**Background**
Security firms, fire services and site operators need a quadcopter with a gimbal camera for watching sites from above. They fly it themselves, carry it by car and pay for its repairs. We expect to sell 120 a year.

**Goals**
- 850 mm wheelbase, measured diagonally between rotor axes.
- Hover for 22 minutes without extra payload, with a fifth of the battery left.
- Carry a further 2.5 kg on the operators' payload brackets, which take four M4 screws on 160 x 84 mm.
- Thrust of at least 1.7 times the loaded weight, for gusty sites.
- The camera turns all round and looks from 20° above level to straight down, while the aircraft pitches or rolls by 25°.
- Battery changed without tools in a minute.
- Arms, legs and camera replaced on site with ordinary hand tools.

**Constraints**
- At most 8 kg ready to fly, without extra payload.
- Packs into a case of 600 x 450 x 600 mm inside; propellers may travel beside it.
- Survives a loaded touch-down at 1 m/s. The moving camera stays 110 mm above the ground.
- Existing chargers serve 22.2 V packs. Ground stations use 2.4 GHz for control and 5.8 GHz for video.
- Flight permits demand a rotor stop by 868 MHz radio, independent of the flight control.
- Outdoor use up to 35 °C, with an occasional shower.
- Unit cost below 6,000 euros, and no more than 15,000 euros of tooling.

The maker is a light-engineering firm with machining, sheet-metal, printing and assembly departments, and has suppliers for castings, mouldings, composites, coatings and electronics.

## Design

**What the flight asks for**

1. **Mass.** The budget is 6.1 kg. The pieces as drawn add up to an estimated 7.0 kg before leads, so I size the drive for 7.0 + 2.5 = 9.5 kg, or 93 N.

2. **Propellers of 432 mm.** An 850 mm wheelbase puts neighbouring rotors 601 mm apart, which leaves 169 mm between discs. A 381 mm propeller would pack more easily, but ideal hover power rises as the diameter falls: 770 x 432/381 = 873 W, which cuts 22 minutes to about 19.

3. **Direct-drive motors.** Each gives 45 N at 7,250 rpm, so 4 x 45/93 = 1.9 times the loaded weight. Loaded hover needs 0.45 N m against 0.65 rated; full throttle needs 0.86 against a peak of 0.88. A gearbox would add wear for no need.

4. **A 16 Ah pack.** Empty hover takes 4 x 0.33 N m x 469 rad/s = 619 W at the shafts, or about 770 W from the pack at 80% efficiency. Over 22 minutes, with a fifth kept, that is 353 Wh; 22.2 V x 16 Ah gives 355. Full throttle draws 4 x 37 = 148 A from a pack rated at 160 A.

**Arms that fold but don't rattle**

5. **Level hinge pins, arms folding down.** Upright pins would put the lift moment into the pin's bending and its play. With a level pin, the knuckle's tail presses on the bracket's floor instead. Lift gives 45 N x 248 mm = 11.2 N m; at a lever of about 27 mm that is 410 N on the floor and 460 N on the pin. The 5 mm steel pin sees 460/39 = 12 MPa in double shear.

6. **A sprung lock pin.** It carries no lift, only the arm's weight, and several times that in a hard landing. Motor, controller and propeller alone weigh 0.33 kg, which makes 0.8 N m, or 42 N at the lock, 18.8 mm from the hinge. Pulling the knob 5 mm frees the arm.

7. **6061 tubes, 30 mm with a 1.5 mm wall.** Bending at the knuckle's mouth is only 45 x 192 x 14.9/12,370 = 10.4 MPa; stiffness decides. A 1 mm wall has 30% less, and would bring the arm's resonance nearer to loaded hover at 87 Hz.

**A body that takes the landing**

8. **Two 7075 plates, 46 mm apart, and a cover.** All are 2 mm thick, pocketed to 0.8 mm between ribs, with full thickness at the legs and screws. The cover is screwed through to the arm brackets and stiffens the body against twist. Carbon laminate would be lighter, but I expect it to cost more, and the cost aim decides for aluminium.

9. **Two fixed legs.** Retracting legs would clear the picture but need drives and locks. Each 30 mm 7075 tube splays 16° and stands on a skid; the track is 472 mm. The camera's centre lies 179.5 mm up, and its drums reach 58 mm below that at the roll stop.

**Power without plugs to handle**

10. **A battery drawer in front.** A pack strapped on top would need its plug mated by hand and would crowd the satellite mast. The drawer mates a floating socket as it closes, and a sprung latch holds it. Each spare pack lives in its own drawer, since four screwed clamps hold it there.

11. **Separate supplies.** The distribution board feeds four drive plugs. The flight controller's 5 V, the gimbal's 12 V and the video link each have a fuse, so a payload fault can't stop the flight controller.

12. **An independent stop.** Throttle signals pass through a cut-off with its own cell and 868 MHz radio. Each of the three radio links has left and right antennas under the floor.

**A steady picture**

13. **Three hollow-shaft motors without gears.** Geared servos have backlash. Even 0.35 kg hanging 10 mm off an axis would need 0.034 N m against 0.04 rated. A slip ring lets pan turn without a cable stop. Tilt runs 60° up and 120° down, roll 40° each way.

14. **Soft mounts.** Four rubber balls carry the gimbal, with safety pins through them. The flight controller sits on gel bobbins, at an estimated 21 Hz in bounce and 37 Hz in roll: under half the 75 Hz of empty hover.

15. **Payload on the X plate.** It stands over the gimbal's head, between camera and body, so the camera stays on.

**Making 120 a year**

- *Sintered PA12:* 20 designs, among them walls, drawer, tunnel and camera shells. Twenty injection moulds would break the tooling limit. Most fits get 0.3 mm gaps.
- *Milled:* plates, brackets, knuckles, pods, leg sockets and pan arm. Plate pockets have 5.1 mm corners for a 10 mm cutter.
- *Turned:* pins, lock parts, liners, and the mast's stud, nut and holder. Drawn tube varies, so ends that enter clamps are turned to 29.75 mm for 29.8 mm bores.
- *Laser-cut aluminium:* X plate, pod bottoms and small covers. The pod bottoms are also the speed controllers' heat sinks.
- *Routed phenolic laminate:* trays, pod tops and damper plate.
- *Moulded rubber:* skid caps, from the one mould I allow.
- *Bought:* motors, propellers, controllers, radios, battery, camera module, bearings and slip ring.

**Leads, assembly and service**

1. Screw brackets, leg sockets, rails, posts and standoffs to the bottom plate.
2. Fit fan, antennas, and the trays with flight controller and video link. Then add the battery tunnel, which carries the other two radios and keeps leads out of the drawer's way, and the distribution board.
3. Build the arms and pin them in. Their leads run inside the tubes and pass under the hinge, so folding slackens them.
4. Fit legs, walls, top plate with its four rubber plugs, and the cover with its mast. Press soft putty round the satellite lead where it enters the body.
5. Build the gimbal apart. Its leads are laid into open channels before the covers go on. Screw it to the standoffs.
6. Slide in the battery, test the stop, and fit the balanced propellers last.

For service, the cover's four screws open the way to the arm plugs; with the lock pulled, a clip and a pin then free the arm. The putty round the satellite lead stays soft, and is pressed back when the cover is on again. Each leg comes off by two screws reached through the top plate, under the rubber plugs. Four screws, a cable tie and the supply plug free the gimbal.

**Check against the brief**

- Wheelbase 850 mm: met, 850 at the propeller seats.
- 22 minutes: missed by estimate. The rotors alone just reach it, and neither the leads' mass nor some 20 W for the electronics is in that; with the 20 W it takes 790 x 22/60/0.8 = 362 Wh, against 355. Before release the pack must hold more, sized with the leads, the stiffer plates and cover, and its own added mass weighed. It fills its drawer, so either denser cells must still give 160 A, or drawer and body must grow.
- Payload of 2.5 kg on 160 x 84: the holes are met; loaded flight is to be tested.
- Thrust of 1.7: 1.9 by estimate; to be tested on a nearly flat pack.
- Mass of 8 kg: not shown yet. The pieces' estimated 7.0 kg leaves 1.0 kg for the leads, the larger pack's added mass and the metal that shallower pockets leave in the plates and cover, and all three must be weighed before release. My own 6.1 kg budget is missed.
- Case: met, 506 x 392 x about 505 mm. The propellers must come off: with the folded hubs 145 mm up, blades 216 mm long hit the ground if parked upright, and are too wide for the case if parked level.
- Camera angles: met by the joints, with 45° up and 115° down needed. The fixed legs cross the picture to the sides, and the payload frame and propellers can do so when the camera looks steeply up. That stays open: the buyer must still say whether such a picture will do. If not, the legs at least must retract.
- Ground clearance of 110 mm: met, 121 at the roll stop.
- Touch-down at 1 m/s: to be tested. I estimate up to 1,900 N. If one leg takes it all, 102 mm out from its socket, its turned end bends at 1,900 x 102/557 = 348 MPa, against a yield of 500.
- Battery change: no tools; the minute is to be tested.
- Site repairs: met, with hex keys, screwdriver and pliers.
- 22.2 V and radio bands: met. Independent stop: fitted, to be tested before each delivery.
- 35 °C and showers: to be tested. The camera has a drain, but its air slits, the motors and the body are unsealed. Water on the flight electronics could bring the aircraft down, so their boards must be lacquered, all but the barometer and the plug contacts. For the same reason the top plate has no slots for straps or ties, rubber plugs close the four 7 mm holes over the leg screws, and putty must fill the slot round the satellite lead. Both tests need all of these in place, as they may also hold warmth in.
- Unit cost and tooling: not costed. Printing, aluminium sheet and a single mould serve them, but suppliers' prices must show both limits kept before release.
- Weak spot: I estimate a twisting resonance of the body at 87 to 100 Hz, beside loaded hover. With some give in the folds, the arms' own resonances may lie at 102 to 111 Hz, which the rotors pass on the way to full throttle at 121 Hz. So each propeller is balanced before it's fitted, spares too, and the first aircraft must be checked. Balancing doesn't move a resonance, though: the plates and cover need shallower pockets, until the twisting works out clear of 87 Hz.
- Not yet in the model: the lacquer, the putty, the shallower pockets and the pack that holds more. It still has the 16 Ah one.

design.py (build123d, millimetres) builds the pieces and their assembly, and ends with product, the parts list, where each made piece names the folder of its shop programs. Its other words: bodies: what moves as one, the first standing still; joins: how the copies of a body hold; joints: a tree, each at 0 in the pose drawn; stops: copies that meet at the end of a range; springs: their two ends; cables: drawn only; order: each copy with the way it comes from, and how far; show: about six seconds of the product at work; carries: the load of its use; yearly: how many are made in a year; spec: the ratings, loads, sizes and flows of such a product; drives: what moves each axis; tools: tool points with their payload; balances: it walks, flies, swims or balances. Part 1 of 5:

FILE: design.py
"""Folding surveillance quadcopter, 850 mm wheelbase, with a three-axis ball camera. The front is -Y."""
import functools
import math

from build123d import *


LAMINATE = "phenolic laminate"
PITCH = {2: 0.4, 2.5: 0.45, 3: 0.5, 4: 0.7}
CLEAR = {2: 2.4, 2.5: 2.9, 3: 3.4, 4: 4.5}
FINE_PITCH = 1
TAPPING_PILOT, TAPPING_CLEAR, TAPPING_SEAT = 1.7, 2.6, 4.8
INSERTS = {2: (3, 3), 3: (4, 4)}  # outside diameter and length
PRINT_GAP = 0.3
LEAD_IN = 0.5
CORNER_R = 5.1  # inside corners left by a 10 mm cutter

# Body
PLATE = 2
FLOOR = 374  # top of the bottom plate
ROOM = 46  # between the plates
ROOF = FLOOR + ROOM
WALL = 2
WALL_H = ROOM - PRINT_GAP
FRONT_Y, BACK_Y = -128, 144
FRONT_SCALLOP = [(55, FRONT_Y), (64, -121), (77, -117.5)]
SIDE_BULGE = [(123, 74), (138, 51), (153.5, 26)]
OUTLINE_R = 6
POST_D, POST_THREAD = 6, 9
STANDOFF_AT = (110, 66)
WALL_POST_AT = (141, 33)
BAY_POST_AT = (91, 59)
EYE_D, EYE_FROM = 10, 18
PEG_D, PEG_BOSS = 3, 6
CORNER_PEGS = [(67, -115.5), (76.5, -113)]
SIDE_PEGS = [(117.7, 80), (117.7, -80)]
BACK_PEGS = [(x * s, y) for s in (1, -1) for x, y in ((16, 139.3), (66, 133))]
PORT_X, PORT_SIZE = 74.5, (11.5, 5)
HATCH = [(44, -92), (70, -74), (82, -54), (82, 54), (70, 74), (60, 103), (20, 116)]  # right half; it reaches the plugs in the bays and on the power board
COVER = [(87.5, 56), (76, 74), (80, 99), (22, 118)]
ACCESS_D, GIMBAL_HOLE_AT = 7, (-119, 66)
HOLE_PLUG = [(0, -PLATE - 1), (3.2, -PLATE - 1), (4, -PLATE), (ACCESS_D / 2, -PLATE), (ACCESS_D / 2, 0), (5, 0), (5, 0.8), (4.3, 1.5), (0, 1.5)]  # keeps rain out over the leg screws
GIMBAL_SLIT, GIMBAL_SLIT_ANGLE = 3.2, 147  # the gimbal's lead is laid in from the edge, with its plugs on
GPS_SLOT_AT, GPS_SLOT_W, COVER_NOTCH_Y = (4, -119.5), 5, -117  # the slot runs on under the cover into the hatch, so the mast lifts off with its lead
GROMMET_HOLE, GROMMET_BORE, GROMMET_FLANGE = 6, 4, (9, 1.5)
# Pockets in the plates' inner faces leave ribs from arm to arm, and the full thickness round the legs and at every screw; right halves
SKIN = 0.8
FLOOR_POCKETS = [[(2, -56), (2, -112), (46, -112), (46, -56)], [(6, 0), (46, -40), (46, 40)], [(2, 56), (46, 56), (46, 86), (2, 86)],
                 [(43, 90), (58, 90), (58, 102), (68, 112), (62, 128), (43, 130)]]
FLOOR_MIDDLE_POCKETS = [[(0, -6), (46, -52)], [(0, 6), (46, 52)], [(31, 101), (31, 125)]]
BAY_POCKET = (-81, (34, 80))  # x and size; it also lets the flight controller ride on its bobbins
ROOT_POCKET = (137.5, (41, 25))  # r and size, between a bracket's screws
ROOF_POCKETS = [[(22, -96), (46, -96), (58, -104), (51, -123), (22, -123)], [(2, 120), (21, 120), (61, 107), (80, 126), (20, 135), (2, 135)]]
COVER_POCKETS = [[(6, 2), (81, 2), (81, 53), (64, 80)], [(6, -2), (81, -2), (81, -53), (64, -80)], [(2, 8), (65, 94), (20, 113), (2, 113)],
                 [(2, -8), (65, -94), (22, -112), (22, -76), (2, -76)]]

# Arm roots; r runs out from the centre, t across
AZIMUTHS = (225, 315, 45, 135)  # front left, front right, back right, back left
LOCK_SIDES = (1, -1, -1, 1)
ROOT_FROM, ROOT_TO, ROOT_TOP_TO = 113, 162.4, 164
ROOT_W, ROOT_GAP, ROOT_FLOOR = 42, 30, 5
ROOT_SCREWS_R, ROOT_SCREWS_T, ROOT_THREAD = (119, 156), 18, 8
ROOT_WINDOW = (134, 23, 26, 32)  # r, height, length, depth
ROOT_FLOOR_WINDOW = (133, 30, 7.1)  # r, length, corner radius
EAR_TO, EAR_LOW, EAR_HIGH, EAR_R = 190, 11, 36, 8
PLATE_ROOT_TO, WALL_MEETS = 161.5, 150
PIVOT_R, PIVOT_H, PIVOT_D = 180, 19, 5
LOCK_R, LOCK_H, LOCK_THREAD, LOCK_PIN_D, LOCK_TRAVEL = 163, 27, 12, 5, 5
DIHEDRAL = 3
FOLD = 90 + DIHEDRAL
BUSH_OD, BUSH_L, BUSH_FLANGE, BUSH_T = 7, 14.5, 11, 1
PIVOT_GROOVE = ROOT_W + 0.1
PIVOT_PIN = [(0, 1.5), (4, 1.5), (4.5, 1), (4.5, 0), (2.48, 0), (2.48, -PIVOT_GROOVE), (2, -PIVOT_GROOVE), (2, -PIVOT_GROOVE - 0.8),
             (2.48, -PIVOT_GROOVE - 0.8), (2.48, -44), (2.1, -44.4), (0, -44.4)]
LOCK_AF, LOCK_HEX, LOCK_NECK, LOCK_BORE_TO = 16, 3, 10, 8
LOCK_OUTSIDE = [(5.3, -6), (6, -5.3), (6, -1.6), (5.2, -1.6), (5.2, 0), (9.5, 0), (9.5, LOCK_HEX), (5, LOCK_HEX), (5, LOCK_NECK - 0.4), (4.6, LOCK_NECK)]
LOCK_BORE, LOCK_STEM = 7, 4
LOCK_COLLAR_TOP = -2
LOCK_PIN = [(0, -11), (1.85, -11), (2.42, -10.4), (2.42, -6), (3.46, -6), (3.46, LOCK_COLLAR_TOP), (2.25, LOCK_COLLAR_TOP),
            (2.25, LOCK_BORE_TO - LOCK_TRAVEL), (1.96, LOCK_BORE_TO - LOCK_TRAVEL), (1.96, LOCK_NECK), (1.15, LOCK_NECK), (1.15, LOCK_NECK + 1.1),
            (1.5, LOCK_NECK + 1.1), (1.5, 14.1), (1.1, 14.5), (0, 14.5)]
KNOB_FROM, KNOB_TO, KNOB_D, KNOB_BORE = 3.5, 15, 14.5, 10.5
KNOB_OUTSIDE = [(KNOB_D / 2 - 1, KNOB_FROM), (KNOB_D / 2 - 1, 6), (KNOB_D / 2, 7), (KNOB_D / 2, 13), (5, KNOB_TO)]
SPRING_OD, SPRING_WIRE, SPRING_COILS, SPRING_FITTED, SPRING_FREE = 6, 0.5, 5, 10, 14

# Arms; x runs out from the pivot, z up
TUBE_D, TUBE_WALL, TUBE_FROM, TUBE_TO = 30, 1, 15, 201
ARM_WALL = 1.5  # keeps the arms' resonances above the rotors' hovering speed
CLAMP_BORE, TUBE_FIT, TUBE_EDGE = 29.8, 0.05, 0.3  # drawn tube scatters by 0.1, so each end that enters a bore is turned to size
GLUE_GAP = 0.3  # on the diameter, in a tube's raw bore
LINER_D, LINER_BORE, LINER_BAND = TUBE_D - 2 * ARM_WALL - GLUE_GAP, 24.5, (19, 8)
COLLAR_D, COLLAR_FROM, COLLAR_TO = 35, 11, 56
COLLAR_GROOVES, GROOVE_W, GROOVE_D = (19, 40), 1, 34
COLLAR_SCREW_X, COUNTERSINK_D = 31, 6.9
LUG_XS, LUG_L, LUG_W, LUG_LOW, LUG_SCREW_Z, LUG_SEAT_D = (26, 49), 8, 10, -22, -19, 5.2
SLIT, COLLAR_SLIT_TO = 1.5, 18
TONGUE_W, TONGUE_TOP, TONGUE_SLOT, TONGUE_SLOT_TO, TAIL = 27.8, 15, 16, 7, 28
CABLE_BORE, CABLE_BUSH = 15, (14.9, 13.6, 7)
POD_RING_D, POD_FROM, POD_BOX_FROM, POD_TO = 34, 165, 203, 289
POD_W, POD_BOX_W, POD_H, POD_WALL, POD_DECK = 44, 41, 20, 2, 2
POD_EAR_LOW, POD_WINDOW = -7, (172, 194)
POD_CLAMP_AT, POD_SLIT_Z, POD_SLIT_TO = (169, 19), 1.5, 191
POD_POST_XS, POD_POST_Y, POD_POST_D, POD_THREAD = (208, 288), 19.5, 7, 6
POD_POCKET_FROM, POD_POCKET_R, POD_CORNERS = 205, 3.1, (6.5, 3)
POD_COVER = 1
POD_PANEL, POD_END_PANEL_W = (66, 12, 1), 26  # sunk in each side, and in the end
POD_EAR_RECESS, POD_EAR_WAIST = (174, POD_SLIT_TO), 38
POD_KEY_X, POD_KEY_HOLE = 195.5, 3.1  # a screw's tip stands in the tube and keeps the rotor's axis upright
MOTOR_X, MOTOR_PCD = 248, 30
PHASE_SLOT_X, PHASE_SLOT = -21, (12, 5)
ESC_X, ESC_SIZE, ESC_BOARD, PAD_T = 250, (52, 28, 10), 5, 0.5
BULLET_D, PLUS_BULLET_D, BULLET_PIN, BULLET_SLEEVE, BULLET_SOCKET = 3.5, 4, 7, (4.6, 10), (5.2, 10)  # the plus plug is thicker, so the poles can't be swapped
BULLET_Z, SUPPLY_BULLETS, PHASE_BULLETS = 7.5, (-13, 8.6), (16, 5.4)  # x of the sockets' mouths and their spacing

# Rotor motors and propellers
MOTOR_D, MOTOR_TOP, MOTOR_SEAT, MOTOR_BASE = 61, 38.5, 42, 5
MOTOR_RIBS, RIB_FROM, RIB_PITCH = 9, 5.5, 2.8
MOTOR_WINDOWS, MOTOR_WINDOW = 8, (16, 4.2)
MOTOR_TEETH, MOTOR_POLES, STATOR_D, STACK = 12, 14, 49, (10, 26)
MOTOR_BEARING, MOTOR_BEARING_ZS = (6, 15, 5), (2.5, 26)
PROP_D, HUB_D, HUB_H, PROP_PILOT, PROP_SCREWS = 432, 24, 5.5, 4, 12
WASHER_H = 2.5
PROP_WASHER = [(PROP_PILOT / 2 + 0.05, 0), (HUB_D / 2, 0), (HUB_D / 2, WASHER_H - 0.8), (HUB_D / 2 - 0.8, WASHER_H), (PROP_PILOT / 2 + 0.05, WASHER_H)]
# radius, chord, blade angle, thickness, and the leading edge's y and z
BLADE = [(8.5, 15, 0, 4.4, 7.5, 2.6), (18, 21, 6, 4.4, 10.5, 3.6), (30, 31, 17, 3.8, 14, 6), (42, 42, 23, 3.4, 18, 7.5), (58, 46, 21.5, 3.2, 19.5, 7.8),
         (85, 43, 15.5, 2.8, 18, 6.8), (120, 36, 11, 2.3, 15, 5.8), (160, 27, 8.5, 1.8, 11, 5.2), (195, 18, 7, 1.3, 7, 4.9),
         (209, 12, 6.5, 1, 4, 4.6), (PROP_D / 2, 5, 6, 0.6, 0, 4.2)]
PROP_ANGLES = (-52, 42, -41, 49)
SPINS = (1, -1, 1, -1)  # anticlockwise from above is +1

# Landing gear; z runs up the leg from the skid's axis
SKID_X, SKID_Z, SPLAY = 236, 17, 16
SOCKET_AT = (FLOOR - SKID_Z) / math.cos(math.radians(SPLAY))
SOCKET_X = SKID_X - (FLOOR - SKID_Z) * math.tan(math.radians(SPLAY))
SOCKET_D, SOCKET_BORE, SOCKET_DEPTH, SOCKET_THROUGH, SOCKET_WING = 34, CLAMP_BORE, 40, 26, (9, 61)
LEG_SEAT = SOCKET_DEPTH + 6  # the turned length reaches past the socket's slanted mouth
SOCKET_SCREWS, SOCKET_THREAD = [(-1.2, y) for y in (-27.5, -20.5, 20.5, 27.5)], 7
SOCKET_DOWELS, DOWEL_D, DOWEL_L = [(-12.2, -24), (-12.2, 24)], 3, 8
DOWEL_SEAT = DOWEL_D - 0.02
SOCKET_WEB, LEG_SCREWS, LEG_END_L, LEG_END_HEAD = 3, [(0, 8), (0, -8)], 16, 5.5
LEG_END_D, LEG_END_BORE = TUBE_D - 2 * TUBE_WALL - GLUE_GAP, 25
LEG_PLUG = (LEG_END_D, 10, 36)  # diameter, width, length
LEG_L, LEG_HOLE_D = 398, 32.6
LEG_FROM = SOCKET_AT + SOCKET_DEPTH - LEG_L
SKID_D, SKID_L = 20, 380
TEE_D, TEE_H, TEE_SKID_D, TEE_SKID_L = 35, 49, 24.5, 50
TEE_BOLTS, TEE_HEAD_SEAT, TEE_NUT_SEAT = [(20, 9, 18.5), (42, 11.5, 20)], 17.5, 16.5  # each bolt's height, and its boss's diameter and reach
CAP_D, CAP_L, CAP_END, CAP_BORE, CAP_GROOVES = 2 * SKID_Z, 36, 6, 19.2, (11, 19, 27)

# Battery drawer, from the bottom plate's top
DRAWER_W, DRAWER_BOX_W, DRAWER_TO, DRAWER_SKIN, DRAWER_FLOOR, DRAWER_H = 106, 102, 86, 3, 2, 40
LIP_Z, LIP_TO, TAB, TAB_T = (-4.1, -2.3), -92, (20, 7, -158), 3
DRAWER_WINDOW_PITCH, DRAWER_WINDOW_L, DRAWER_WINDOW_H = 58, 46, 24
NOSE, NOSE_L, NOSE_FROM, NOSE_RISE = 3, 10, 28, 1.2  # the tapers that find the mouth
BATTERY, BATTERY_FROM = (98, 198, 38), -114
PLUG, PLUG_Z, BLADE_X, BLADE_D = (26, 3, 12), 30, 7.5, 6
CLAMP_X, CLAMP, CLAMP_LIP, CLAMP_SEAT = 37, (14, 9.4, 7), (6, 1.2), 3
LATCH_BUTTON, LATCH_LEDGE, LATCH_LIFT = (14, 0.5, 10), (6, 3), 3
LATCH_STEM, LATCH_PLAY, LATCH_SLOT = (18, 7.4, 26), 0.2, (15, 7.7)
OVERTRAVEL = 0.7  # the tooth drops so far before the drawer meets its stop, whatever the prints' scatter
TOOTH_W, TOOTH_H, TOOTH_LAND, TOOTH_L, TOOTH_RAMP = 9, 1.9, 0.8, 7.4, 20
LATCH_BOX_W, LATCH_SCREWS, LATCH_WAY = 32, [(-12.5, 14), (12.5, 14)], 20
LATCH_Y, RETAINER_T = FRONT_Y + LATCH_PLAY + LATCH_STEM[1] / 2, 1.5
RAIL_X, RAIL_SECTION, RAIL_REBATE = 57.8, (11, 5), (2, 2.3)
RAIL_Y, RAIL_L, RAIL_FLOOR_HOLES, RAIL_TUNNEL_HOLES = -17, 202, (85, 97), (-72, 72)
GUIDE_Y, GUIDE_L, GUIDE_HOLES = -108, 40, (-6, 6)

# Battery tunnel and its floating socket
TUNNEL_X, TUNNEL_WALL, TUNNEL_H, TUNNEL_ROOF, TUNNEL_YS, TUNNEL_MOUTH = 51.5, 1.2, 41.8, 1, (-125.5, 90), 6
TUNNEL_FOOT, ROOF_RIB_X = (10, 2), 40
CROSSINGS, CROSSING_Z, CROSSING_W = {"front left": -62, "throttles": -44, "control": -20, "telemetry": 10, "video": 45, "back left": 54}, 44.5, 2.6  # where leads lie across the roof
GPS_CROSSING, GPS_CROSSING_W = -76, 9
PAIR_XS, PAIR_Z, CLIP_YS, CLIP_W, DRIVE_LEAD_D = (54.6, 58), 41.4, (-36, 36, 72), 4, 3.3  # the front arms' leads, along the walls
BULKHEAD_W, BULKHEAD_YS, BULKHEAD_FOOT, BULKHEAD_SCREWS = 51, (88, 94.5), (99, 7), [(-18, 94), (18, 94)]
SOCKET_L, SOCKET_EARS, EAR_X, SOCKET_FLOAT = 12, (50, 11), 19.5, 1
FLOAT_HOLE, FLOAT_FLANGE, SHOULDER_SCREW = 7, (10, 1.5), (4, 5, 10, 1.5)  # the screw's shoulder and head
BUFFER, BUFFER_Z, BUFFER_RECESS = (30, 10, 5), 13, 1.2  # squeezed 1.8 at the stop; it eases the drawer back against the latch, where 0.9 is left

# Avionics
BOARD_Y, POWER_BOARD, BOARD_SPACER = 117.5, (122, 35, 2), 8
POWER_HOLES, POWER_HOLE_D = [(s * x, y) for s in (1, -1) for x, y in ((37, -13.5), (18.5, 13.2))], 3.2
DRIVE_SOCKETS = [(x, -8.5) for x in (-46, 46, 28, -28)]  # in the order of the arms
XT60, XT60_BASE, XT60_NOSE, XT60_PLUG, XT60_PITCH, DRIVE_HOLE_D = (8.2, 15.5), 7.5, 7.5, 16, 7.2, 4.5
POWER_PLUGS = {"5 V": (-57, -9.6), "gimbal": (-58, 6.6), "video": (57, -9.6)}
BATTERY_PADS_Y, BATTERY_HOLE_D, BATTERY_LEAD_D = 4, 4.6, 6.3
TRAY_X, TRAY, TRAY_HOLES, TRAY_WINDOW = 80, (42, 88, 1.5), (12, 39), (28, 56)
DECK_SPACER = 20
BOBBIN_D, BOBBIN_H, BOBBIN_WAIST, BOBBIN_THREAD, BOBBIN_SPACER = 8, 16, 5, 4, (6, 3.2, RAIL_SECTION[1])
CONTROLLER_X, BOBBIN_SQUARE, CONTROLLER_HOLES, CONTROLLER_THREAD = -84.5, 52, (15, 26), 4
CONTROLLER_TRAY, CONTROLLER_WINDOW = [(19, 17), (30, 21), (30, 31)], (22, 48)
CONTROLLER, VIDEO_LINK, RECEIVER, CUT_OFF = (40, 64, 19), (36, 66, 11), (34, 24, 9), (34, 30, 10)
LINK_FINS, LINK_FIN, LINK_FIN_PITCH = 7, (1.2, 54, 8), 4
RADIO_Y, RADIO_Z = -64, 23.5
FAN, FAN_T, FAN_BORE, FAN_PITCH, FAN_HOLE_D = 25, 10, 23.4, 20, 2.8
FAN_SCREW_HOLE, FAN_INLET, FAN_INLET_YS = 3.9, (16, 4), (-6, 0, 6)
# Each link has a pair of antennas, left and right under the floor, which is their ground plane; x, y and length
ANTENNAS = {"Stop": (77, 121, 50), "Control": (78, 58, 31), "Video": (116, 46, 20)}
ANTENNA_D, ANTENNA_STUD, ANTENNA_PITCH, ANTENNA_HOLE_D, ANTENNA_NUT = 9, (6, 6), 0.75, 6.2, (8, 2)

# Mast
MAST_Y, FOOT, FOOT_SCREWS = -98, (34, 34, 4), 12.5
FOOT_BLOCK, FOOT_SLOT, MAST_PIVOT = (16, 18, 21), 8.1, 12
MAST_THREAD, STUD_TOP, STUD_THREAD_FROM, ROD_FROM = 8, 18, 6, 4
NUT_H, NUT_THREAD, NUT_CLEAR, NUT_TURNS = 18, 12, 4.4, 5
NUT_OUTSIDE = [(6.6, 0), (7, 0.4), (7, 3), (4.6, NUT_H)]
ROD_D, ROD_BORE, ROD_L = 4, 4.1, 182
ROD_FLAT = (0.4, 5)  # depth and length; it is bonded facing the rear, and the set screw on it gives the compass its heading
HOLDER = [(4, -11), (6, -7.5), (7, -1.5), (22, -1.5), (22, 0)]
HOLDER_FLOOR, SET_SCREW_Z = 1, -4.5
PUCK_D, PUCK_H, PUCK_RIM_R, PUCK_SPLIT, PUCK_WALL, PUCK_SCREWS, PUCK_BOARD = 67, 15, 6, 7, 1.5, 19, (3.5, 1.2)
GPS_LEAD_D, GIMBAL_LEAD_D, TIE_ZS = 3.5, 3, (504, 601)

# Payload frame
STANDOFF, STANDOFF_L, STANDOFF_HOLES, STANDOFF_HOLE_D = 8, 112, (36, 80), 3
STANDOFF_SLOTS, STANDOFF_SLOT = [(13, 29), (42, 74), (86, 100)], (3, 6)
X_TOP = FLOOR - PLATE - STANDOFF_L
X_TIP, X_WAIST, X_CROTCH, X_HOLE_D = (12, 4), (45, 50), (66, 12), 50
DAMPER_AT, DAMPER_D, DAMPER_H, DAMPER_NECK, DAMPER_FLANGE, DAMPER_BORE = (41, 37), 22, 15, 8, (16, 2.5), 4.6
SAFETY_PLAY = 1  # the damper's upper neck grips the pin, and its thin shank hangs free in the lower one
SAFETY_L = DAMPER_H + 2 * PLATE + 2 * DAMPER_FLANGE[1] + SAFETY_PLAY
SAFETY_PIN = [(0, -SAFETY_L - 1), (4.7, -SAFETY_L - 1), (5, -SAFETY_L - 0.7), (5, -SAFETY_L), (1.6, -SAFETY_L), (1.6, -12), (2.55, -12), (2.55, -LEAD_IN), (2.2, 0), (0, 0)]
SAFETY_THREAD = 6.5
X_TIE_AT, X_TIE_SPAN, X_TIE_HOLE_D = (-80, 54), 7, 3
PAYLOAD_HOLES, PAYLOAD_ABOVE = (80, 42), 50  # four M4 for a payload that stands over the gimbal's head
EAR_PLATE_R, HEAD_SLOTS, HEAD_SLOT = 9, (-12, 0, 12), (11, 3)

# Gimbal; x across the camera, y to the rear
PAN, TILT_UP = -23, 7
HEAD_D, HEAD_TO, HEAD_H, HEAD_FLOOR, HEAD_WALL, LID_T = 42, 38, 12, 1.2, 1.5, 1.2
HEAD_PANEL = (32, 6.5, 0.5)  # sunk in the front
HEAD_SCREWS, HEAD_BOSS_H, GIMBAL_BOARD_T = [(-15.5, 0), (32.5, -15.5), (32.5, 15.5)], 4.5, 1  # the board stands clear of the pan motor's screw heads
GIMBAL_HOLE_D, BOARD_SLOT = 2.2, 4.6
PLUG_ROW = 7.6  # two rows of plugs face each other over the board's slot, with 10 mm of bare board between their mouths
GIMBAL_PLUGS = {"supply": (5.5, 14.8, 180), "camera": (-7.9, PLUG_ROW, 0), "pan": (2.6, PLUG_ROW, 0), "index": (11.6, PLUG_ROW, 0),
                "tilt": (-4, -PLUG_ROW, 180), "roll": (7.2, -PLUG_ROW, 180)}  # x, y and turn
G_MOTOR_D, G_MOTOR_H, STATOR_HOLES, ROTOR_PCD, WIRE_BORE = 32, 15, (5.5, 8.5), 13, 8.6  # the shafts pass the leads' plugs
G_BEARING, G_BEARING_ZS = (10, 15, 3), (0.5, 8)
STATOR_SOCKET_X, STATOR_SOCKET, SOCKET_WINDOW, WIRE_HOLE = 11.5, (3, 8), (4, 9), 9
SHROUD_D, SHROUD_WEB = 41, 2
INDEX_R, INDEX_SENSOR, INDEX_FLOOR, INDEX_WAY = 18.3, (2, 4, 10), 1, 3  # a Hall switch in the shroud gives pan its zero
INDEX_MAGNET, MAGNET_SEAT = (3, 2), 3.1
SLIP_D, SLIP_TOP, SLIP_FLANGE, SLIP_DRIVER = 7.9, 3, (13, 10, 1), (7.6, 4.9, 3.5)  # the flange's diameter, flats and thickness
DOG_H, DOG_ANGLE = 2.5, 15
PAN_RANGE, ROLL_RANGE, OVERRUN = 320, 40, 5
TILT_VIEW, BODY_PITCH = (-30, 90), 30  # the camera keeps its view while the aircraft pitches so far
TILT_RANGE = (TILT_VIEW[0] - BODY_PITCH, TILT_VIEW[1] + BODY_PITCH)
TILT_STOP_R, TILT_GROOVE = 13.5, (2.6, 2.1)
PAN_Z = X_TOP + DAMPER_H - SHROUD_WEB - G_MOTOR_H
BALL_AHEAD, BALL_BELOW = 13, 78.5
PAN_DISC, PAN_CAP, PAN_CAP_WALL = (36, 10.5), (22, 4.5), 1.3
PAN_FLANGE, PAN_CAP_SCREW_Y, PAN_CAP_SEAT = (-11, 12, 5), -7.6, 2  # the flange's front, back and thickness
BEAM_W, BEAM_Z, BEAM_RAMP, COLUMN_Y, BEAM_CHAMFER = 17, (-14.5, -5.5), (20.5, 27.5), (62, 75), 0.8
COLUMN_FLUTE, COLUMN_FLUTE_ZS = (5, 1.5), (-44, -18)  # width and depth, in the right face
ARM_FOOT, ARM_FOOT_ZS, HOUSING_SCREW_Z, HOUSING_LUG = 3.5, (-14.5, 14), -12, (6, 2)  # about the roll axis
FOOT_BUSH = (8.9, 7.5, ARM_FOOT)  # keeps the twisting leads off the metal
CHANNEL_W, CHANNEL_FLOOR, CHANNEL_Y, CHANNEL_R, DRIVER_SLOT = 5.4, 4.2, 70.5, 10.5, 5  # open to the left under a cover
ARM_COVER_T, ARM_COVER_FROM, ARM_COVER_TO, ARM_COVER_SCREWS = 0.8, 16.4, -61, [(19.2, -4.4), (64.9, -24), (64.9, -56)]
HOUSING_D, HOUSING_BORE, WEB, END_ROOM, ROLL_ROOM = 37.5, 34, 2.5, 10.5, 28.5
PRY_NOTCH = (6, 1)  # under each end cap's rim
CAP_T, CAP_LEG, BARB = 2, (7, 1.2, 10.2), 0.7
ROLL_FACE, HUB_FROM, HUB_WEB, HUB_ROOM_D = 60, 46, 3, 18
BALL_D, BALL_WALL, BALL_W, BALL_SIDE, SIDE_DISC_D = 83, 1.8, 70, 3, 40
DRUM_D, DRUM_GAP, DRUM_SEAM = 40, 0.8, (3, 0.8, 0.5)  # the seam's distance from the inner end, its width and its depth
DRUM_TO = BALL_W / 2 + G_MOTOR_H + WEB + END_ROOM
FORK_H, DUCT_H = 17, 9
FORK_ARMS = ((48, HUB_FROM + 0.5), (DRUM_TO - 1.5, ROLL_FACE - 1))
FORK_DUCTS, FORK_COVERS = ((52.5, HUB_FROM + 3.5), (DRUM_TO - 4, ROLL_FACE - 4)), ((50, HUB_FROM + 1.5), (DRUM_TO - 2.5, ROLL_FACE - 2))
FORK_COVER_FROM, FORK_COVER_T, FORK_EARS, FORK_EAR_D = (17.5, 18.5), 1, [(44.5, 24.5), (26, 43)], 6
IDLER, IDLER_RINGS, IDLER_WALL, IDLER_BOSS_D, STUB_HOLE = (17, 26, 5), (19.9, 20.4), 8, 33, 18  # 6803
SLEEVE_D, SLEEVE_LIP, SLEEVE_SEAT = 28.5, (23, 1.2), IDLER[1] - 0.015  # seat N7
STUB_L, STUB_SEAT_D = DRUM_GAP + IDLER_WALL + BALL_SIDE + SLEEVE_LIP[1] + IDLER[2] + LEAD_IN, IDLER[0] - 0.012  # seat g6: the bearing floats along it
STUB = [(6.5, -1.5), (16.5, -1.5), (16.5, 0), (STUB_SEAT_D / 2, 0), (STUB_SEAT_D / 2, STUB_L - LEAD_IN), (STUB_SEAT_D / 2 - LEAD_IN, STUB_L), (6.5, STUB_L)]
BALL_FAN_Y, OUTLET_ZS, INLET_XS, INLET_YS, VENT_W = 30, (-8, -4, 0, 4, 8), (-10, -6, -2, 2, 6, 10), (5, 20), 2
SIDE_VENT_XS, SIDE_VENT_ZS, SIDE_PANEL = (24.5, 29.5), (-12.5, -15.5, -18.5), ((22, 32), (-21.5, -9.5), 0.5)
DRAIN_D, DRAIN_ANGLE = 3, 60
SHELL_SCREWS, SHELL_BOSS_D, FRAME, FRAME_T = (17, 23.5), 7, (42, 55), 1.5
LENS_FACE, BEZEL_D, GLASS = 40, 36, (24, 1)
BEZEL_OUTSIDE = [(BEZEL_D / 2 - 0.45, -5), (BEZEL_D / 2 - 0.05, -4.6), (BEZEL_D / 2 - 0.05, 0), (22, 0), (22, 0.7), (21, 1.5)]
BEZEL_INSIDE = [(17, 1.5), (17, -0.5), (13, -1.5), (10.5, -1.5), (10.5, -3), (GLASS[0] / 2 + 0.1, -3), (GLASS[0] / 2 + 0.1, -5)]
CAMERA_BODY, CAMERA_SCREWS, PROCESSOR = (28, 20), 11, (34, 5, 1.2)
RIBBON_AT, RIBBON_SLOT = 20, (14, 4)

BASE, TOP = (Align.CENTER, Align.CENTER, Align.MIN), (Align.CENTER, Align.CENTER, Align.MAX)
UP, DOWN = (0, 0, 1), (0, 0, -1)
FLIP = Rot(180, 0, 0)


def four(x, y):
    return [(x, y), (-x, y), (-x, -y), (x, -y)]


def polar(r, angle, t=0):
    """The point r along a direction and t to the left of it."""
    c, s = math.cos(math.radians(angle)), math.sin(math.radians(angle))
    return (r * c - t * s, r * s + t * c)


def diagonal(pitch):
    return [(s * pitch / 2, s * pitch / 2) for s in (1, -1)]


def square(pcd):
    return [polar(pcd / 2, 45 + 90 * k) for k in range(4)]


def at_z(points, z):
    return [(x, y, z) for x, y in points]


def mirrored(quarter):
    """A whole outline from its corners in the first quadrant."""
    half = quarter + [(-x, y) for x, y in reversed(quarter)]
    return half + [(-x, -y) for x, y in half]


def boss(d, places, way, length, mode=Mode.ADD):
    with Locations(*[Plane(origin=p, z_dir=way).location for p in places]):
        Cylinder(d / 2, length, align=BASE, mode=mode)


def drill(d, places, way, depth):
    boss(d, places, way, depth, Mode.SUBTRACT)


def tap(m, places, way, depth):
    """A blind thread, with three pitches of core hole under it."""
    drill(m, places, way, depth)
    drill(m - PITCH[m], places, way, depth + 3 * PITCH[m])


def lead_in(d, places, way):
    """The chamfer at the mouth of a bore."""
    with Locations(*[Plane(origin=p, z_dir=way).location for p in places]):
        Cone(d / 2 + LEAD_IN, d / 2 - LEAD_IN, 2 * LEAD_IN, align=BASE, mode=Mode.SUBTRACT)


def block(xs, ys, zs, mode=Mode.ADD):
    with Locations(tuple(sum(v) / 2 for v in (xs, ys, zs))):
        Box(*(abs(b - a) for a, b in (xs, ys, zs)), mode=mode)


def span(width):
    return (-width / 2, width / 2)


def outline(points, radius=0):
    with BuildLine() as line:
        if radius:
            FilletPolyline(*points, radius=radius, close=True)
        else:
            Polyline(*points, close=True)
    face = Face(Wire(line.edges()))
    return face if face.normal_at().Z > 0 else -face


def spin(profile, mode=Mode.ADD, plane=Plane.XZ):
    """Revolves corners (radius, height) about the plane's second axis."""
    revolve(plane * outline(profile), Axis(plane.origin, plane.y_dir), mode=mode)


def solid_profile(outside):
    return [(0, outside[0][1]), *outside, (0, outside[-1][1])]


def sector(radii, zs, middle, angle, mode=Mode.ADD, place=Pos()):
    """Part of a ring about a place's z axis."""
    corners = [(r, z) for r, ends in zip(radii, (zs, zs[::-1])) for z in ends]
    plane = Plane(place * Rot(0, 0, middle - angle / 2) * Plane.XZ.location)
    revolve(plane * outline(corners), Axis(plane.origin, plane.y_dir), angle, mode=mode)


def nearest(sketch, points):
    return [sketch.vertices().sort_by_distance((x, y, 0))[0] for x, y in points]


# ---------------------------------------------------------------- body

ROOT_SCREWS = [(r, s * ROOT_SCREWS_T) for r in ROOT_SCREWS_R for s in (1, -1)]
BRACKET_HOLES = [polar(r, a, t) for a in AZIMUTHS for r, t in ROOT_SCREWS]
COVER_HOLES = four(*polar(ROOT_SCREWS_R[0], 45, ROOT_SCREWS_T))
ROOF_BRACKET_HOLES = [p for p in BRACKET_HOLES if min(math.dist(p, q) for q in COVER_HOLES) > 1]
STANDOFFS = four(*STANDOFF_AT)
FREE_POSTS = four(*WALL_POST_AT) + four(*BAY_POST_AT)
PEGS = BACK_PEGS + [(s * x, y) for s in (1, -1) for x, y in CORNER_PEGS + SIDE_PEGS]
SOCKET_HOLES = [(s * (SOCKET_X + x), y) for s in (1, -1) for x, y in SOCKET_SCREWS]
DOWEL_HOLES = [(s * (SOCKET_X + x), y) for s in (1, -1) for x, y in SOCKET_DOWELS]
GUIDE_SCREWS = [(s * RAIL_X, GUIDE_Y + y) for s in (1, -1) for y in GUIDE_HOLES]
RAIL_HOLES = sorted([*RAIL_TUNNEL_HOLES, *(s * y for s in (1, -1) for y in RAIL_FLOOR_HOLES)])
RAIL_SCREWS = [(s * RAIL_X, RAIL_Y + y) for s in (1, -1) for y in RAIL_FLOOR_HOLES]
TUNNEL_SCREWS = [(s * RAIL_X, RAIL_Y + y) for s in (1, -1) for y in RAIL_TUNNEL_HOLES]
POWER_POSTS = [(x, BOARD_Y + y) for x, y in POWER_HOLES]
BAY_FAN_SCREWS = [(TRAY_X + x, y) for x, y in diagonal(FAN_PITCH)]
BOBBIN_HOLES = four(BOBBIN_SQUARE / 2, BOBBIN_SQUARE / 2)
BOBBINS = [(CONTROLLER_X + x, y) for x, y in BOBBIN_HOLES]
RAIL_BOBBINS, FREE_BOBBINS = [p for p in BOBBINS if p[0] > CONTROLLER_X], [p for p in BOBBINS if p[0] < CONTROLLER_X]
ANTENNA_HOLES = {link: [(x, y), (-x, y)] for link, (x, y, _) in ANTENNAS.items()}
DECK_POSTS = [(x + TRAY_X, y) for x, y in four(*TRAY_HOLES)]
FOOT_HOLES = [(x, MAST_Y + y) for x, y in four(FOOT_SCREWS, FOOT_SCREWS)]
FLOOR_HOLES = BRACKET_HOLES + STANDOFFS + FREE_POSTS + PEGS + SOCKET_HOLES + GUIDE_SCREWS + RAIL_SCREWS + POWER_POSTS + BOBBINS + DECK_POSTS + BULKHEAD_SCREWS
ROOF_HOLES = BRACKET_HOLES + STANDOFFS + FREE_POSTS + PEGS
LEG_HOLES = [(s * (SOCKET_X + PLATE / 2 * math.tan(math.radians(SPLAY))), 0) for s in (1, -1)]
LEG_SCREW_HOLES = [(s * (SOCKET_X - (ROOM + PLATE / 2) * math.tan(math.radians(SPLAY))), y) for s in (1, -1) for _, y in LEG_SCREWS]


@functools.cache
def body_outline():
    t = ROOT_W / 2
    front = [*FRONT_SCALLOP, polar(WALL_MEETS, -45, -t), polar(PLATE_ROOT_TO, -45, -t), polar(PLATE_ROOT_TO, -45, t), polar(WALL_MEETS, -45, t)]
    side = [(x, -y) for x, y in SIDE_BULGE] + SIDE_BULGE[::-1]
    back = [polar(WALL_MEETS, 45, -t), polar(PLATE_ROOT_TO, 45, -t), polar(PLATE_ROOT_TO, 45, t)]
    right = front + side + back
    left = [(-x, y) for x, y in reversed(right)]
    both = lambda points: [(s * x, y) for s in (1, -1) for x, y in points]
    with BuildSketch() as plan:
        with BuildLine():
            Polyline(*left, *right)
            ThreePointArc(right[-1], (0, BACK_Y), left[0])
        make_face()
        fillet(nearest(plan, both([front[2], side[0], side[-1]])), 4 * OUTLINE_R)
        fillet(nearest(plan, both([front[1], front[3], front[6], back[0], *side[1:-1]])), OUTLINE_R)
        fillet(nearest(plan, both([front[4], front[5], back[1], back[2]])), OUTLINE_R / 2)
    return plan.sketch


@functools.cache
def wall_plan():
    """The band inside the plates' edge, clear of the root brackets."""
    edge = body_outline()
    with BuildSketch() as band:
        add(edge)
        add(Face(edge.wire().offset_2d(-WALL)), mode=Mode.SUBTRACT)
        with PolarLocations(PIVOT_R - ROOT_W / 2, 4, 45):
            Rectangle(2 * ROOT_W, ROOT_W + 2 * PRINT_GAP, mode=Mode.SUBTRACT)
        with Locations((0, FRONT_Y)):
            Rectangle(DRAWER_W + 2 * PRINT_GAP, 4 * WALL, mode=Mode.SUBTRACT)
    return band.sketch


def wall_near(x, y):
    return wall_plan().faces().sort_by_distance((x, y, 0))[0]


def lugs(points, d, angle):
    """Round-ended lugs that reach from the wall, which lies at that angle from each point."""
    with BuildSketch() as plan:
        for x, y in points:
            dx, dy = polar(d, math.copysign(angle, y))
            add(SlotCenterPoint((x + dx, y + dy), (x, y), d, mode=Mode.PRIVATE))
        add(body_outline(), mode=Mode.INTERSECT)
    return plan.sketch


def pegs(points, angle):
    extrude(lugs(points, PEG_BOSS, angle), amount=WALL_H, dir=UP)
    boss(PEG_D, at_z(points, 0.3 - PLATE), UP, WALL_H + 2 * (PLATE - 0.3))


def pocket_plan(pairs, middle=(), at_roots=True):
    """Pockets that stand left and right, pockets across the middle, and one at each root bracket."""
    left = lambda corners: [(-x, y) for x, y in reversed(corners) if x]
    with BuildSketch() as plan:
        for corners in [*pairs, *map(left, pairs), *(half + left(half) for half in middle)]:
            add(outline(corners, CORNER_R))
        if at_roots:
            with PolarLocations(ROOT_POCKET[0], 4, 45):
                RectangleRounded(*ROOT_POCKET[1], CORNER_R)
    return plan.sketch


def make_bottom_plate():
    with BuildPart() as plate:
        with BuildSketch():
            add(body_outline())
            with Locations(*FLOOR_HOLES):
                Circle(CLEAR[3] / 2, mode=Mode.SUBTRACT)
            with Locations(*LEG_HOLES):
                Circle(LEG_HOLE_D / 2, mode=Mode.SUBTRACT)
            with Locations(GIMBAL_HOLE_AT):
                Circle(GROMMET_HOLE / 2, mode=Mode.SUBTRACT)
                Rectangle(2 * GROMMET_HOLE, GIMBAL_SLIT, GIMBAL_SLIT_ANGLE, (Align.MIN, Align.CENTER), Mode.SUBTRACT)
            with Locations((0, LATCH_Y - OVERTRAVEL + LATCH_SLOT[1] / 2)):
                RectangleRounded(*LATCH_SLOT, 1.5, mode=Mode.SUBTRACT)
            with Locations(*[(TRAY_X, y) for y in FAN_INLET_YS]):
                SlotOverall(*FAN_INLET, mode=Mode.SUBTRACT)
            with Locations(*BAY_FAN_SCREWS):
                Circle(FAN_SCREW_HOLE / 2, mode=Mode.SUBTRACT)
            with Locations(*[p for pair in ANTENNA_HOLES.values() for p in pair]):
                Circle(ANTENNA_HOLE_D / 2, mode=Mode.SUBTRACT)
        extrude(amount=PLATE)
        with BuildSketch(Plane.XY.offset(SKIN)):
            add(pocket_plan(FLOOR_POCKETS, FLOOR_MIDDLE_POCKETS))
            with Locations((BAY_POCKET[0], 0)):
                RectangleRounded(*BAY_POCKET[1], CORNER_R)
        extrude(amount=PLATE, mode=Mode.SUBTRACT)
    return plate.part


def make_top_plate():
    with BuildPart() as plate:
        with BuildSketch():
            add(body_outline())
            add(outline(HATCH + [(-x, y) for x, y in reversed(HATCH)], OUTLINE_R), mode=Mode.SUBTRACT)
            with Locations(*ROOF_HOLES):
                Circle(CLEAR[3] / 2, mode=Mode.SUBTRACT)
            with Locations(*DOWEL_HOLES):
                Circle((DOWEL_D + 0.1) / 2, mode=Mode.SUBTRACT)
            with Locations(*FOOT_HOLES[2:], *LEG_SCREW_HOLES):
                Circle(ACCESS_D / 2, mode=Mode.SUBTRACT)
            SlotCenterPoint((GPS_SLOT_AT[0], HATCH[0][1]), GPS_SLOT_AT, GPS_SLOT_W, mode=Mode.SUBTRACT)
        extrude(amount=PLATE)
        extrude(pocket_plan(ROOF_POCKETS), amount=PLATE - SKIN, dir=UP, mode=Mode.SUBTRACT)
    return plate.part


def make_cover():
    """Its screws go into the four root brackets, and it stiffens the body against twisting."""
    with BuildPart() as cover:
        with BuildSketch():
            add(outline(mirrored(COVER), OUTLINE_R))
            with Locations(*COVER_HOLES):
                Circle(CLEAR[3] / 2, mode=Mode.SUBTRACT)
            with Locations(*FOOT_HOLES):
                Circle(CLEAR[2.5] / 2, mode=Mode.SUBTRACT)
            SlotCenterPoint(GPS_SLOT_AT, (GPS_SLOT_AT[0], COVER_NOTCH_Y), GPS_SLOT_W, mode=Mode.SUBTRACT)
        extrude(amount=PLATE)
        extrude(pocket_plan(COVER_POCKETS, at_roots=False), amount=PLATE - SKIN, dir=UP, mode=Mode.SUBTRACT)
    return cover.part


def make_side_wall():
    x, y = WALL_POST_AT
    with BuildPart() as wall:
        extrude(lugs([(x, y), (x, -y)], EYE_D, 32), amount=WALL_H, dir=UP)
        block((0, 2 * x), span(4 * y), (0, EYE_FROM), Mode.SUBTRACT)  # the eyes stand above the leg socket's wings
        extrude(wall_near(SIDE_BULGE[-1][0], 0), amount=WALL_H, dir=UP)
        pegs(SIDE_PEGS, 0)
        drill(POST_D + 2 * PRINT_GAP, [(x, y, 0), (x, -y, 0)], UP, WALL_H)
    return wall.part


def make_corner_wall():
    with BuildPart() as wall:
        extrude(wall_near(*FRONT_SCALLOP[1]), amount=WALL_H, dir=UP)
        pegs(CORNER_PEGS, 100)
        block([PORT_X + x for x in span(PORT_SIZE[0])], (FRONT_Y, FRONT_Y + 24), [WALL_H / 2 + z for z in span(PORT_SIZE[1])], Mode.SUBTRACT)
    return wall.part


def make_back_wall():
    with BuildPart() as wall:
        extrude(wall_near(0, BACK_Y), amount=WALL_H, dir=UP)
        pegs(BACK_PEGS, 90)
        for x in (-8, 0, 8):  # air outlets behind the distribution board
            block((x - 1.5, x + 1.5), (BACK_Y - 5, BACK_Y + 1), (12, WALL_H - 12), Mode.SUBTRACT)
    return wall.part


def make_post():
    with BuildPart() as post:
        Cylinder(POST_D / 2, ROOM, align=BASE)
        chamfer(post.edges().filter_by(GeomType.CIRCLE), 0.3)
        tap(3, [(0, 0, 0)], UP, POST_THREAD)
        tap(3, [(0, 0, ROOM)], DOWN, POST_THREAD)
    return post.part


# ---------------------------------------------------------------- arm folds

def make_root_bracket():
    side = [(ROOT_FROM, 0), (ROOT_TO, 0), (ROOT_TO, EAR_LOW), (EAR_TO, EAR_LOW), (EAR_TO, EAR_HIGH), (ROOT_TOP_TO, EAR_HIGH), (ROOT_TOP_TO, ROOM), (ROOT_FROM, ROOM)]
    with BuildPart() as bracket:
        with BuildSketch(Plane.XZ) as cheek:
            add(outline(side))
            fillet(nearest(cheek.sketch_local, [side[3], side[5]]), EAR_R)
            fillet(nearest(cheek.sketch_local, [side[2], side[4]]), CORNER_R)
            with Locations(ROOT_WINDOW[:2]):
                RectangleRounded(*ROOT_WINDOW[2:], CORNER_R, mode=Mode.SUBTRACT)
            with Locations((PIVOT_R, PIVOT_H)):
                Circle(PIVOT_D / 2, mode=Mode.SUBTRACT)
            with Locations((LOCK_R, LOCK_H)):
                Circle(LOCK_THREAD / 2, mode=Mode.SUBTRACT)  # M12 x 1 in both cheeks: one bracket serves both hands
        extrude(amount=ROOT_W / 2, both=True)
        block((ROOT_FROM, EAR_TO), span(ROOT_GAP), (ROOT_FLOOR, ROOM), Mode.SUBTRACT)
        with BuildSketch():
            with Locations((ROOT_FLOOR_WINDOW[0], 0)):
                RectangleRounded(ROOT_FLOOR_WINDOW[1], ROOT_GAP, ROOT_FLOOR_WINDOW[2])
        extrude(amount=ROOT_FLOOR, mode=Mode.SUBTRACT)
        for s in (1, -1):
            lead_in(PIVOT_D, [(PIVOT_R, s * ROOT_W / 2, PIVOT_H)], (0, -s, 0))
        tap(3, at_z(ROOT_SCREWS, 0), UP, ROOT_THREAD)
        tap(3, at_z(ROOT_SCREWS, ROOM), DOWN, ROOT_THREAD)
    return bracket.part


def on_knuckle(r, h):
    """A point of the root bracket's side, seen from the open arm."""
    return polar(r - PIVOT_R, -DIHEDRAL, h - PIVOT_H)


LOCK_HOLE = on_knuckle(LOCK_R, LOCK_H)
TONGUE_LOW = on_knuckle(PIVOT_R, ROOT_FLOOR)[1]

def make_knuckle():
    tail = on_knuckle(PIVOT_R - TAIL, ROOT_FLOOR)
    tongue = [(COLLAR_FROM, TONGUE_LOW), (COLLAR_FROM, TONGUE_TOP), (LOCK_HOLE[0] - 7, TONGUE_TOP), tail, on_knuckle(PIVOT_R, ROOT_FLOOR)]
    r = COLLAR_D / 2
    with BuildPart() as knuckle:
        with BuildSketch(Plane.YZ.offset(COLLAR_FROM)) as collar:
            Circle(r)
            Rectangle(LUG_W, -LUG_LOW + 4, align=(Align.CENTER, Align.MAX))
            fillet(nearest(collar.sketch_local, [(s * LUG_W / 2, -r) for s in (1, -1)]), CORNER_R)
        extrude(amount=COLLAR_TO - COLLAR_FROM)
        block((COLLAR_FROM, COLLAR_TO), span(COLLAR_D), (LUG_LOW - 5, LUG_LOW), Mode.SUBTRACT)
        with BuildSketch(Plane.XZ) as gaps:  # leaves two clamp lugs
            edges = [COLLAR_FROM - 5, *(x + e for x in LUG_XS for e in span(LUG_L)), COLLAR_TO + 5]
            for a, b in zip(edges[::2], edges[1::2]):
                with Locations(((a + b) / 2, -r - 5.2)):
                    RectangleRounded(b - a, 10.4, 3.1)
        extrude(amount=r, both=True, mode=Mode.SUBTRACT)
        for x in COLLAR_GROOVES:
            spin([(GROOVE_D / 2, x), (COLLAR_D, x), (COLLAR_D, x + GROOVE_W), (GROOVE_D / 2, x + GROOVE_W)], Mode.SUBTRACT, Plane.ZX)
        with BuildSketch(Plane.XZ) as side:
            add(outline(tongue))
            fillet(nearest(side.sketch_local, [tongue[2]]), 6)
            fillet(nearest(side.sketch_local, [tail]), 1)
        extrude(amount=TONGUE_W / 2, both=True)
        block((-2 * TAIL, TONGUE_SLOT_TO), span(TONGUE_SLOT), span(COLLAR_D), Mode.SUBTRACT)
        drill(CLAMP_BORE, [(TUBE_FROM, 0, 0)], (1, 0, 0), COLLAR_TO)
        lead_in(CLAMP_BORE, [(COLLAR_TO, 0, 0)], (-1, 0, 0))
        drill(CABLE_BORE, [(0, 0, 0)], (1, 0, 0), COLLAR_TO)
        drill(BUSH_OD, [(0, -r, 0)], (0, 1, 0), COLLAR_D)
        for s in (1, -1):
            lead_in(BUSH_OD, [(0, s * TONGUE_W / 2, 0)], (0, -s, 0))
        drill(LOCK_PIN_D, [(LOCK_HOLE[0], -r, LOCK_HOLE[1])], (0, 1, 0), COLLAR_D)
        with BuildSketch(Plane.XY):
            with Locations((COLLAR_TO, 0)):
                SlotCenterToCenter(2 * (COLLAR_TO - COLLAR_SLIT_TO), SLIT)
        extrude(amount=LUG_LOW, mode=Mode.SUBTRACT)
        lugs = [(x, LUG_W / 2, LUG_SCREW_Z) for x in LUG_XS]
        drill(LUG_SEAT_D, lugs, (0, 1, 0), r)
        drill(CLEAR[2.5], lugs, (0, -1, 0), LUG_W / 2)
        drill(2.5, lugs, (0, -1, 0), r)
        for s in (1, -1):  # countersunk screws keep the tube from turning
            with Locations(Plane(origin=(COLLAR_SCREW_X, s * r, 0), z_dir=(0, s, 0)).location):
                CounterSinkHole(CLEAR[3] / 2, COUNTERSINK_D / 2, depth=4, counter_sink_angle=90)
    return knuckle.part


def turned(profile):
    with BuildPart() as piece:
        spin(profile)
    return piece.part


def make_pivot_pin():
    return turned(PIVOT_PIN)


def make_lock_housing():
    with BuildPart() as housing:
        spin(solid_profile(LOCK_OUTSIDE))
        with BuildSketch():
            RegularPolygon(LOCK_AF / 2, 6, major_radius=False)
        extrude(amount=2 * LOCK_NECK, both=True, mode=Mode.INTERSECT)
        drill(LOCK_BORE, [(0, 0, LOCK_BORE_TO)], DOWN, 2 * LOCK_NECK)
        lead_in(LOCK_BORE, [(0, 0, LOCK_OUTSIDE[0][1])], UP)
        drill(LOCK_STEM, [(0, 0, 0)], UP, LOCK_NECK)
    return housing.part


def make_lock_pin():
    return turned(LOCK_PIN)


def make_lock_knob():
    with BuildPart() as knob:
        spin(solid_profile(KNOB_OUTSIDE))
        drill(KNOB_BORE, [(0, 0, LOCK_NECK)], DOWN, LOCK_NECK)
        drill(3, [(0, 0, 0)], UP, KNOB_TO)
    return knob.part


def sleeve(outer, inner, length):
    with BuildPart() as tube:
        Cylinder(outer / 2, length, align=BASE)
        Cylinder(inner / 2, length, align=BASE, mode=Mode.SUBTRACT)
    return tube.part


def make_spring():
    return sleeve(SPRING_OD, SPRING_OD - 2 * SPRING_WIRE, SPRING_FITTED)


# ---------------------------------------------------------------- arms and pods

TUBE_SCREW_Z = COLLAR_SCREW_X - TUBE_FROM
LINER_L = TUBE_SCREW_Z + LINER_BAND[1] / 2
LINER = [(LINER_BORE / 2, 0), (LINER_D / 2, 0), (LINER_D / 2, LINER_L - LEAD_IN), (LINER_D / 2 - LEAD_IN, LINER_L), (LINER_BAND[0] / 2, LINER_L),
         (LINER_BAND[0] / 2, LINER_L - LINER_BAND[1]), (LINER_BORE / 2, LINER_L - LINER_BAND[1])]
ARM_L = TUBE_TO - TUBE_FROM
ARM_SEATS = (COLLAR_TO - TUBE_FROM + LEAD_IN, TUBE_TO - POD_FROM + LEAD_IN)  # the turned lengths at the knuckle and at the pod
POD_POSTS = [(x, s * POD_POST_Y) for x in POD_POST_XS for s in (1, -1)]
POD_CLAMPS = [(POD_CLAMP_AT[0], s * POD_CLAMP_AT[1]) for s in (1, -1)]
MOTOR_SCREWS = [(MOTOR_X + x, y) for x, y in square(MOTOR_PCD)]


def tube_seat(end, length):
    """The turned end of a tube, from its face to the raw outside; length runs from that face along z."""
    r, edge = (CLAMP_BORE - TUBE_FIT) / 2, math.copysign(TUBE_EDGE, length)
    return [(r - TUBE_EDGE, end), (r, end + edge), (r, end + length), (TUBE_D / 2, end + length + edge)]


def make_arm_tube():
    bore = TUBE_D / 2 - ARM_WALL
    with BuildPart() as tube:
        spin([(bore, 0), *tube_seat(0, ARM_SEATS[0]), *tube_seat(ARM_L, -ARM_SEATS[1])[::-1], (bore, ARM_L)])
        drill(CLEAR[3], [(0, -TUBE_D, TUBE_SCREW_Z)], (0, 1, 0), 2 * TUBE_D)
        drill(POD_KEY_HOLE, [(0, 0, POD_KEY_X - TUBE_FROM)], (0, 1, 0), TUBE_D)
    return tube.part


def make_root_liner():
    """Its band gives the knuckle's countersunk screws their thread."""
    with BuildPart() as liner:
        spin(LINER)
        drill(3, [(0, -TUBE_D, TUBE_SCREW_Z)], (0, 1, 0), 2 * TUBE_D)
    return liner.part


def make_pod_frame():
    top, r = POD_H / 2, POD_RING_D / 2
    with BuildPart() as pod:
        with BuildSketch(Plane.YZ.offset(POD_FROM)) as clamp:
            Circle(r)
            with Locations((0, (top + POD_EAR_LOW) / 2)):
                Rectangle(POD_W, top - POD_EAR_LOW)
            fillet(nearest(clamp.sketch_local, [(s * math.sqrt(r * r - z * z), z) for s in (1, -1) for z in (top, POD_EAR_LOW)]), CORNER_R)
        extrude(amount=POD_BOX_FROM - POD_FROM)
        block(POD_WINDOW, span(POD_W), (top, r), Mode.SUBTRACT)
        block(POD_WINDOW, span(POD_W), (-r, POD_EAR_LOW), Mode.SUBTRACT)
        with BuildSketch() as box:
            with Locations((POD_BOX_FROM, 0)):
                Rectangle(POD_TO - POD_BOX_FROM, POD_BOX_W, align=(Align.MIN, Align.CENTER))
                Rectangle(POD_POST_XS[0] - POD_BOX_FROM, POD_W, align=(Align.MIN, Align.CENTER))
            with Locations(*POD_POSTS):
                Circle(POD_POST_D / 2)
            fillet([v for v in box.vertices() if POD_BOX_FROM + 0.1 < v.X < POD_TO + 0.1], POD_POCKET_R)
        extrude(amount=top, both=True)
        inside, end, (near, far) = POD_BOX_W / 2 - POD_WALL, POD_TO - POD_WALL, POD_CORNERS
        half = [(POD_POCKET_FROM, inside - near), (POD_POCKET_FROM + near, inside), (end - far, inside), (end, inside - far)]
        room = outline(half + [(x, -y) for x, y in reversed(half)], POD_POCKET_R)
        extrude(Pos(0, 0, top - POD_DECK) * room, amount=POD_H, dir=DOWN, mode=Mode.SUBTRACT)
        drill(CLAMP_BORE, [(TUBE_TO, 0, 0)], (-1, 0, 0), TUBE_TO)
        lead_in(CLAMP_BORE, [(POD_FROM, 0, 0)], (1, 0, 0))
        drill(CABLE_BORE, [(TUBE_TO, 0, 0)], (1, 0, 0), POD_POCKET_FROM - TUBE_TO + 1)
        block((POD_FROM, POD_SLIT_TO), span(POD_W), [POD_SLIT_Z + z for z in span(SLIT)], Mode.SUBTRACT)
        drill(CLEAR[3], at_z(POD_CLAMPS, POD_SLIT_Z), UP, r)
        drill(3, at_z(POD_CLAMPS, POD_SLIT_Z), DOWN, r)
        tap(2.5, at_z(POD_POSTS, top), DOWN, POD_THREAD)
        tap(2.5, at_z(POD_POSTS, -top), UP, POD_THREAD)
        extrude(motor_openings(), amount=top, dir=UP, mode=Mode.SUBTRACT)
        with Locations(Plane(origin=(POD_KEY_X, POD_W / 2, 0), z_dir=(0, 1, 0)).location):
            CounterSinkHole(3 / 2, COUNTERSINK_D / 2, depth=POD_W / 2, counter_sink_angle=90)
        for s in (1, -1):
            with BuildSketch(Plane.XZ.offset(s * POD_BOX_W / 2)):
                with Locations((MOTOR_X, 0)):
                    RectangleRounded(*POD_PANEL[:2], POD_POCKET_R)
            extrude(amount=-s * POD_PANEL[2], mode=Mode.SUBTRACT)
            block(POD_EAR_RECESS, (s * POD_EAR_WAIST / 2, s * POD_W), span(POD_RING_D), Mode.SUBTRACT)
        with BuildSketch(Plane.YZ.offset(POD_TO)):
            RectangleRounded(POD_END_PANEL_W, POD_PANEL[1], POD_POCKET_R)
        extrude(amount=-POD_PANEL[2], mode=Mode.SUBTRACT)
    return pod.part


def motor_openings():
    with BuildSketch() as holes:
        with Locations(*MOTOR_SCREWS):
            Circle(CLEAR[4] / 2)
        with Locations((MOTOR_X + PHASE_SLOT_X, 0)):
            SlotOverall(*PHASE_SLOT, rotation=90)
    return holes.sketch


def pod_cover_plan():
    with BuildSketch() as plan:
        with Locations((sum(POD_POST_XS) / 2, 0)):
            RectangleRounded(POD_POST_XS[1] - POD_POST_XS[0] + POD_POST_D + 1, 2 * POD_POST_Y + POD_POST_D + 1, POD_POST_D / 2 + 0.5)
        with Locations(*POD_POSTS):
            Circle(CLEAR[2.5] / 2, mode=Mode.SUBTRACT)
    return plan.sketch


def make_pod_top():
    with BuildPart() as cover:
        extrude(pod_cover_plan(), amount=POD_COVER)
        extrude(motor_openings(), amount=POD_COVER, mode=Mode.SUBTRACT)
    return cover.part


def make_pod_bottom():
    with BuildPart() as cover:
        extrude(pod_cover_plan(), amount=POD_COVER)
    return cover.part


def make_thermal_tape():
    with BuildPart() as pad:
        with BuildSketch():
            RectangleRounded(ESC_SIZE[0] - 2, ESC_SIZE[1] - 2, 2)
        extrude(amount=PAD_T)
    return pad.part


PLUS_BULLET = (*SUPPLY_BULLETS, BULLET_Z)
BULLETS = [(SUPPLY_BULLETS[0], -SUPPLY_BULLETS[1], BULLET_Z), *((PHASE_BULLETS[0], k * PHASE_BULLETS[1], BULLET_Z) for k in (-1, 0, 1))]  # minus, and the phases


def make_speed_controller():
    length, width, height = ESC_SIZE
    with BuildPart() as esc:
        Box(length, width, 2, align=BASE)  # heat spreader
        block(span(length - 2), span(width - 2), (2, 3.5))  # switches
        block(span(length), span(width), (3.5, ESC_BOARD))  # board
        block((-12, -4), span(8), (ESC_BOARD, ESC_BOARD + 0.8))
        block((-length / 2, 4 - length / 2), span(7), (ESC_BOARD, BULLET_Z))  # socket of the throttle lead
        boss(6, [(-1, s * 11, height - 3) for s in (1, -1)], (1, 0, 0), 12)  # capacitors
        boss(BULLET_SOCKET[0], [PLUS_BULLET, *BULLETS], (1, 0, 0), BULLET_SOCKET[1])
        drill(BULLET_D, BULLETS, (1, 0, 0), BULLET_PIN + 1)
        drill(PLUS_BULLET_D, [PLUS_BULLET], (1, 0, 0), BULLET_PIN + 1)
    return esc.part


def bullet(d):
    r, length = BULLET_SLEEVE[0] / 2, BULLET_SLEEVE[1]
    return turned(solid_profile([(r, -length), (r, 0), (d / 2, 0), (d / 2, BULLET_PIN - LEAD_IN), (d / 2 - LEAD_IN, BULLET_PIN)]))
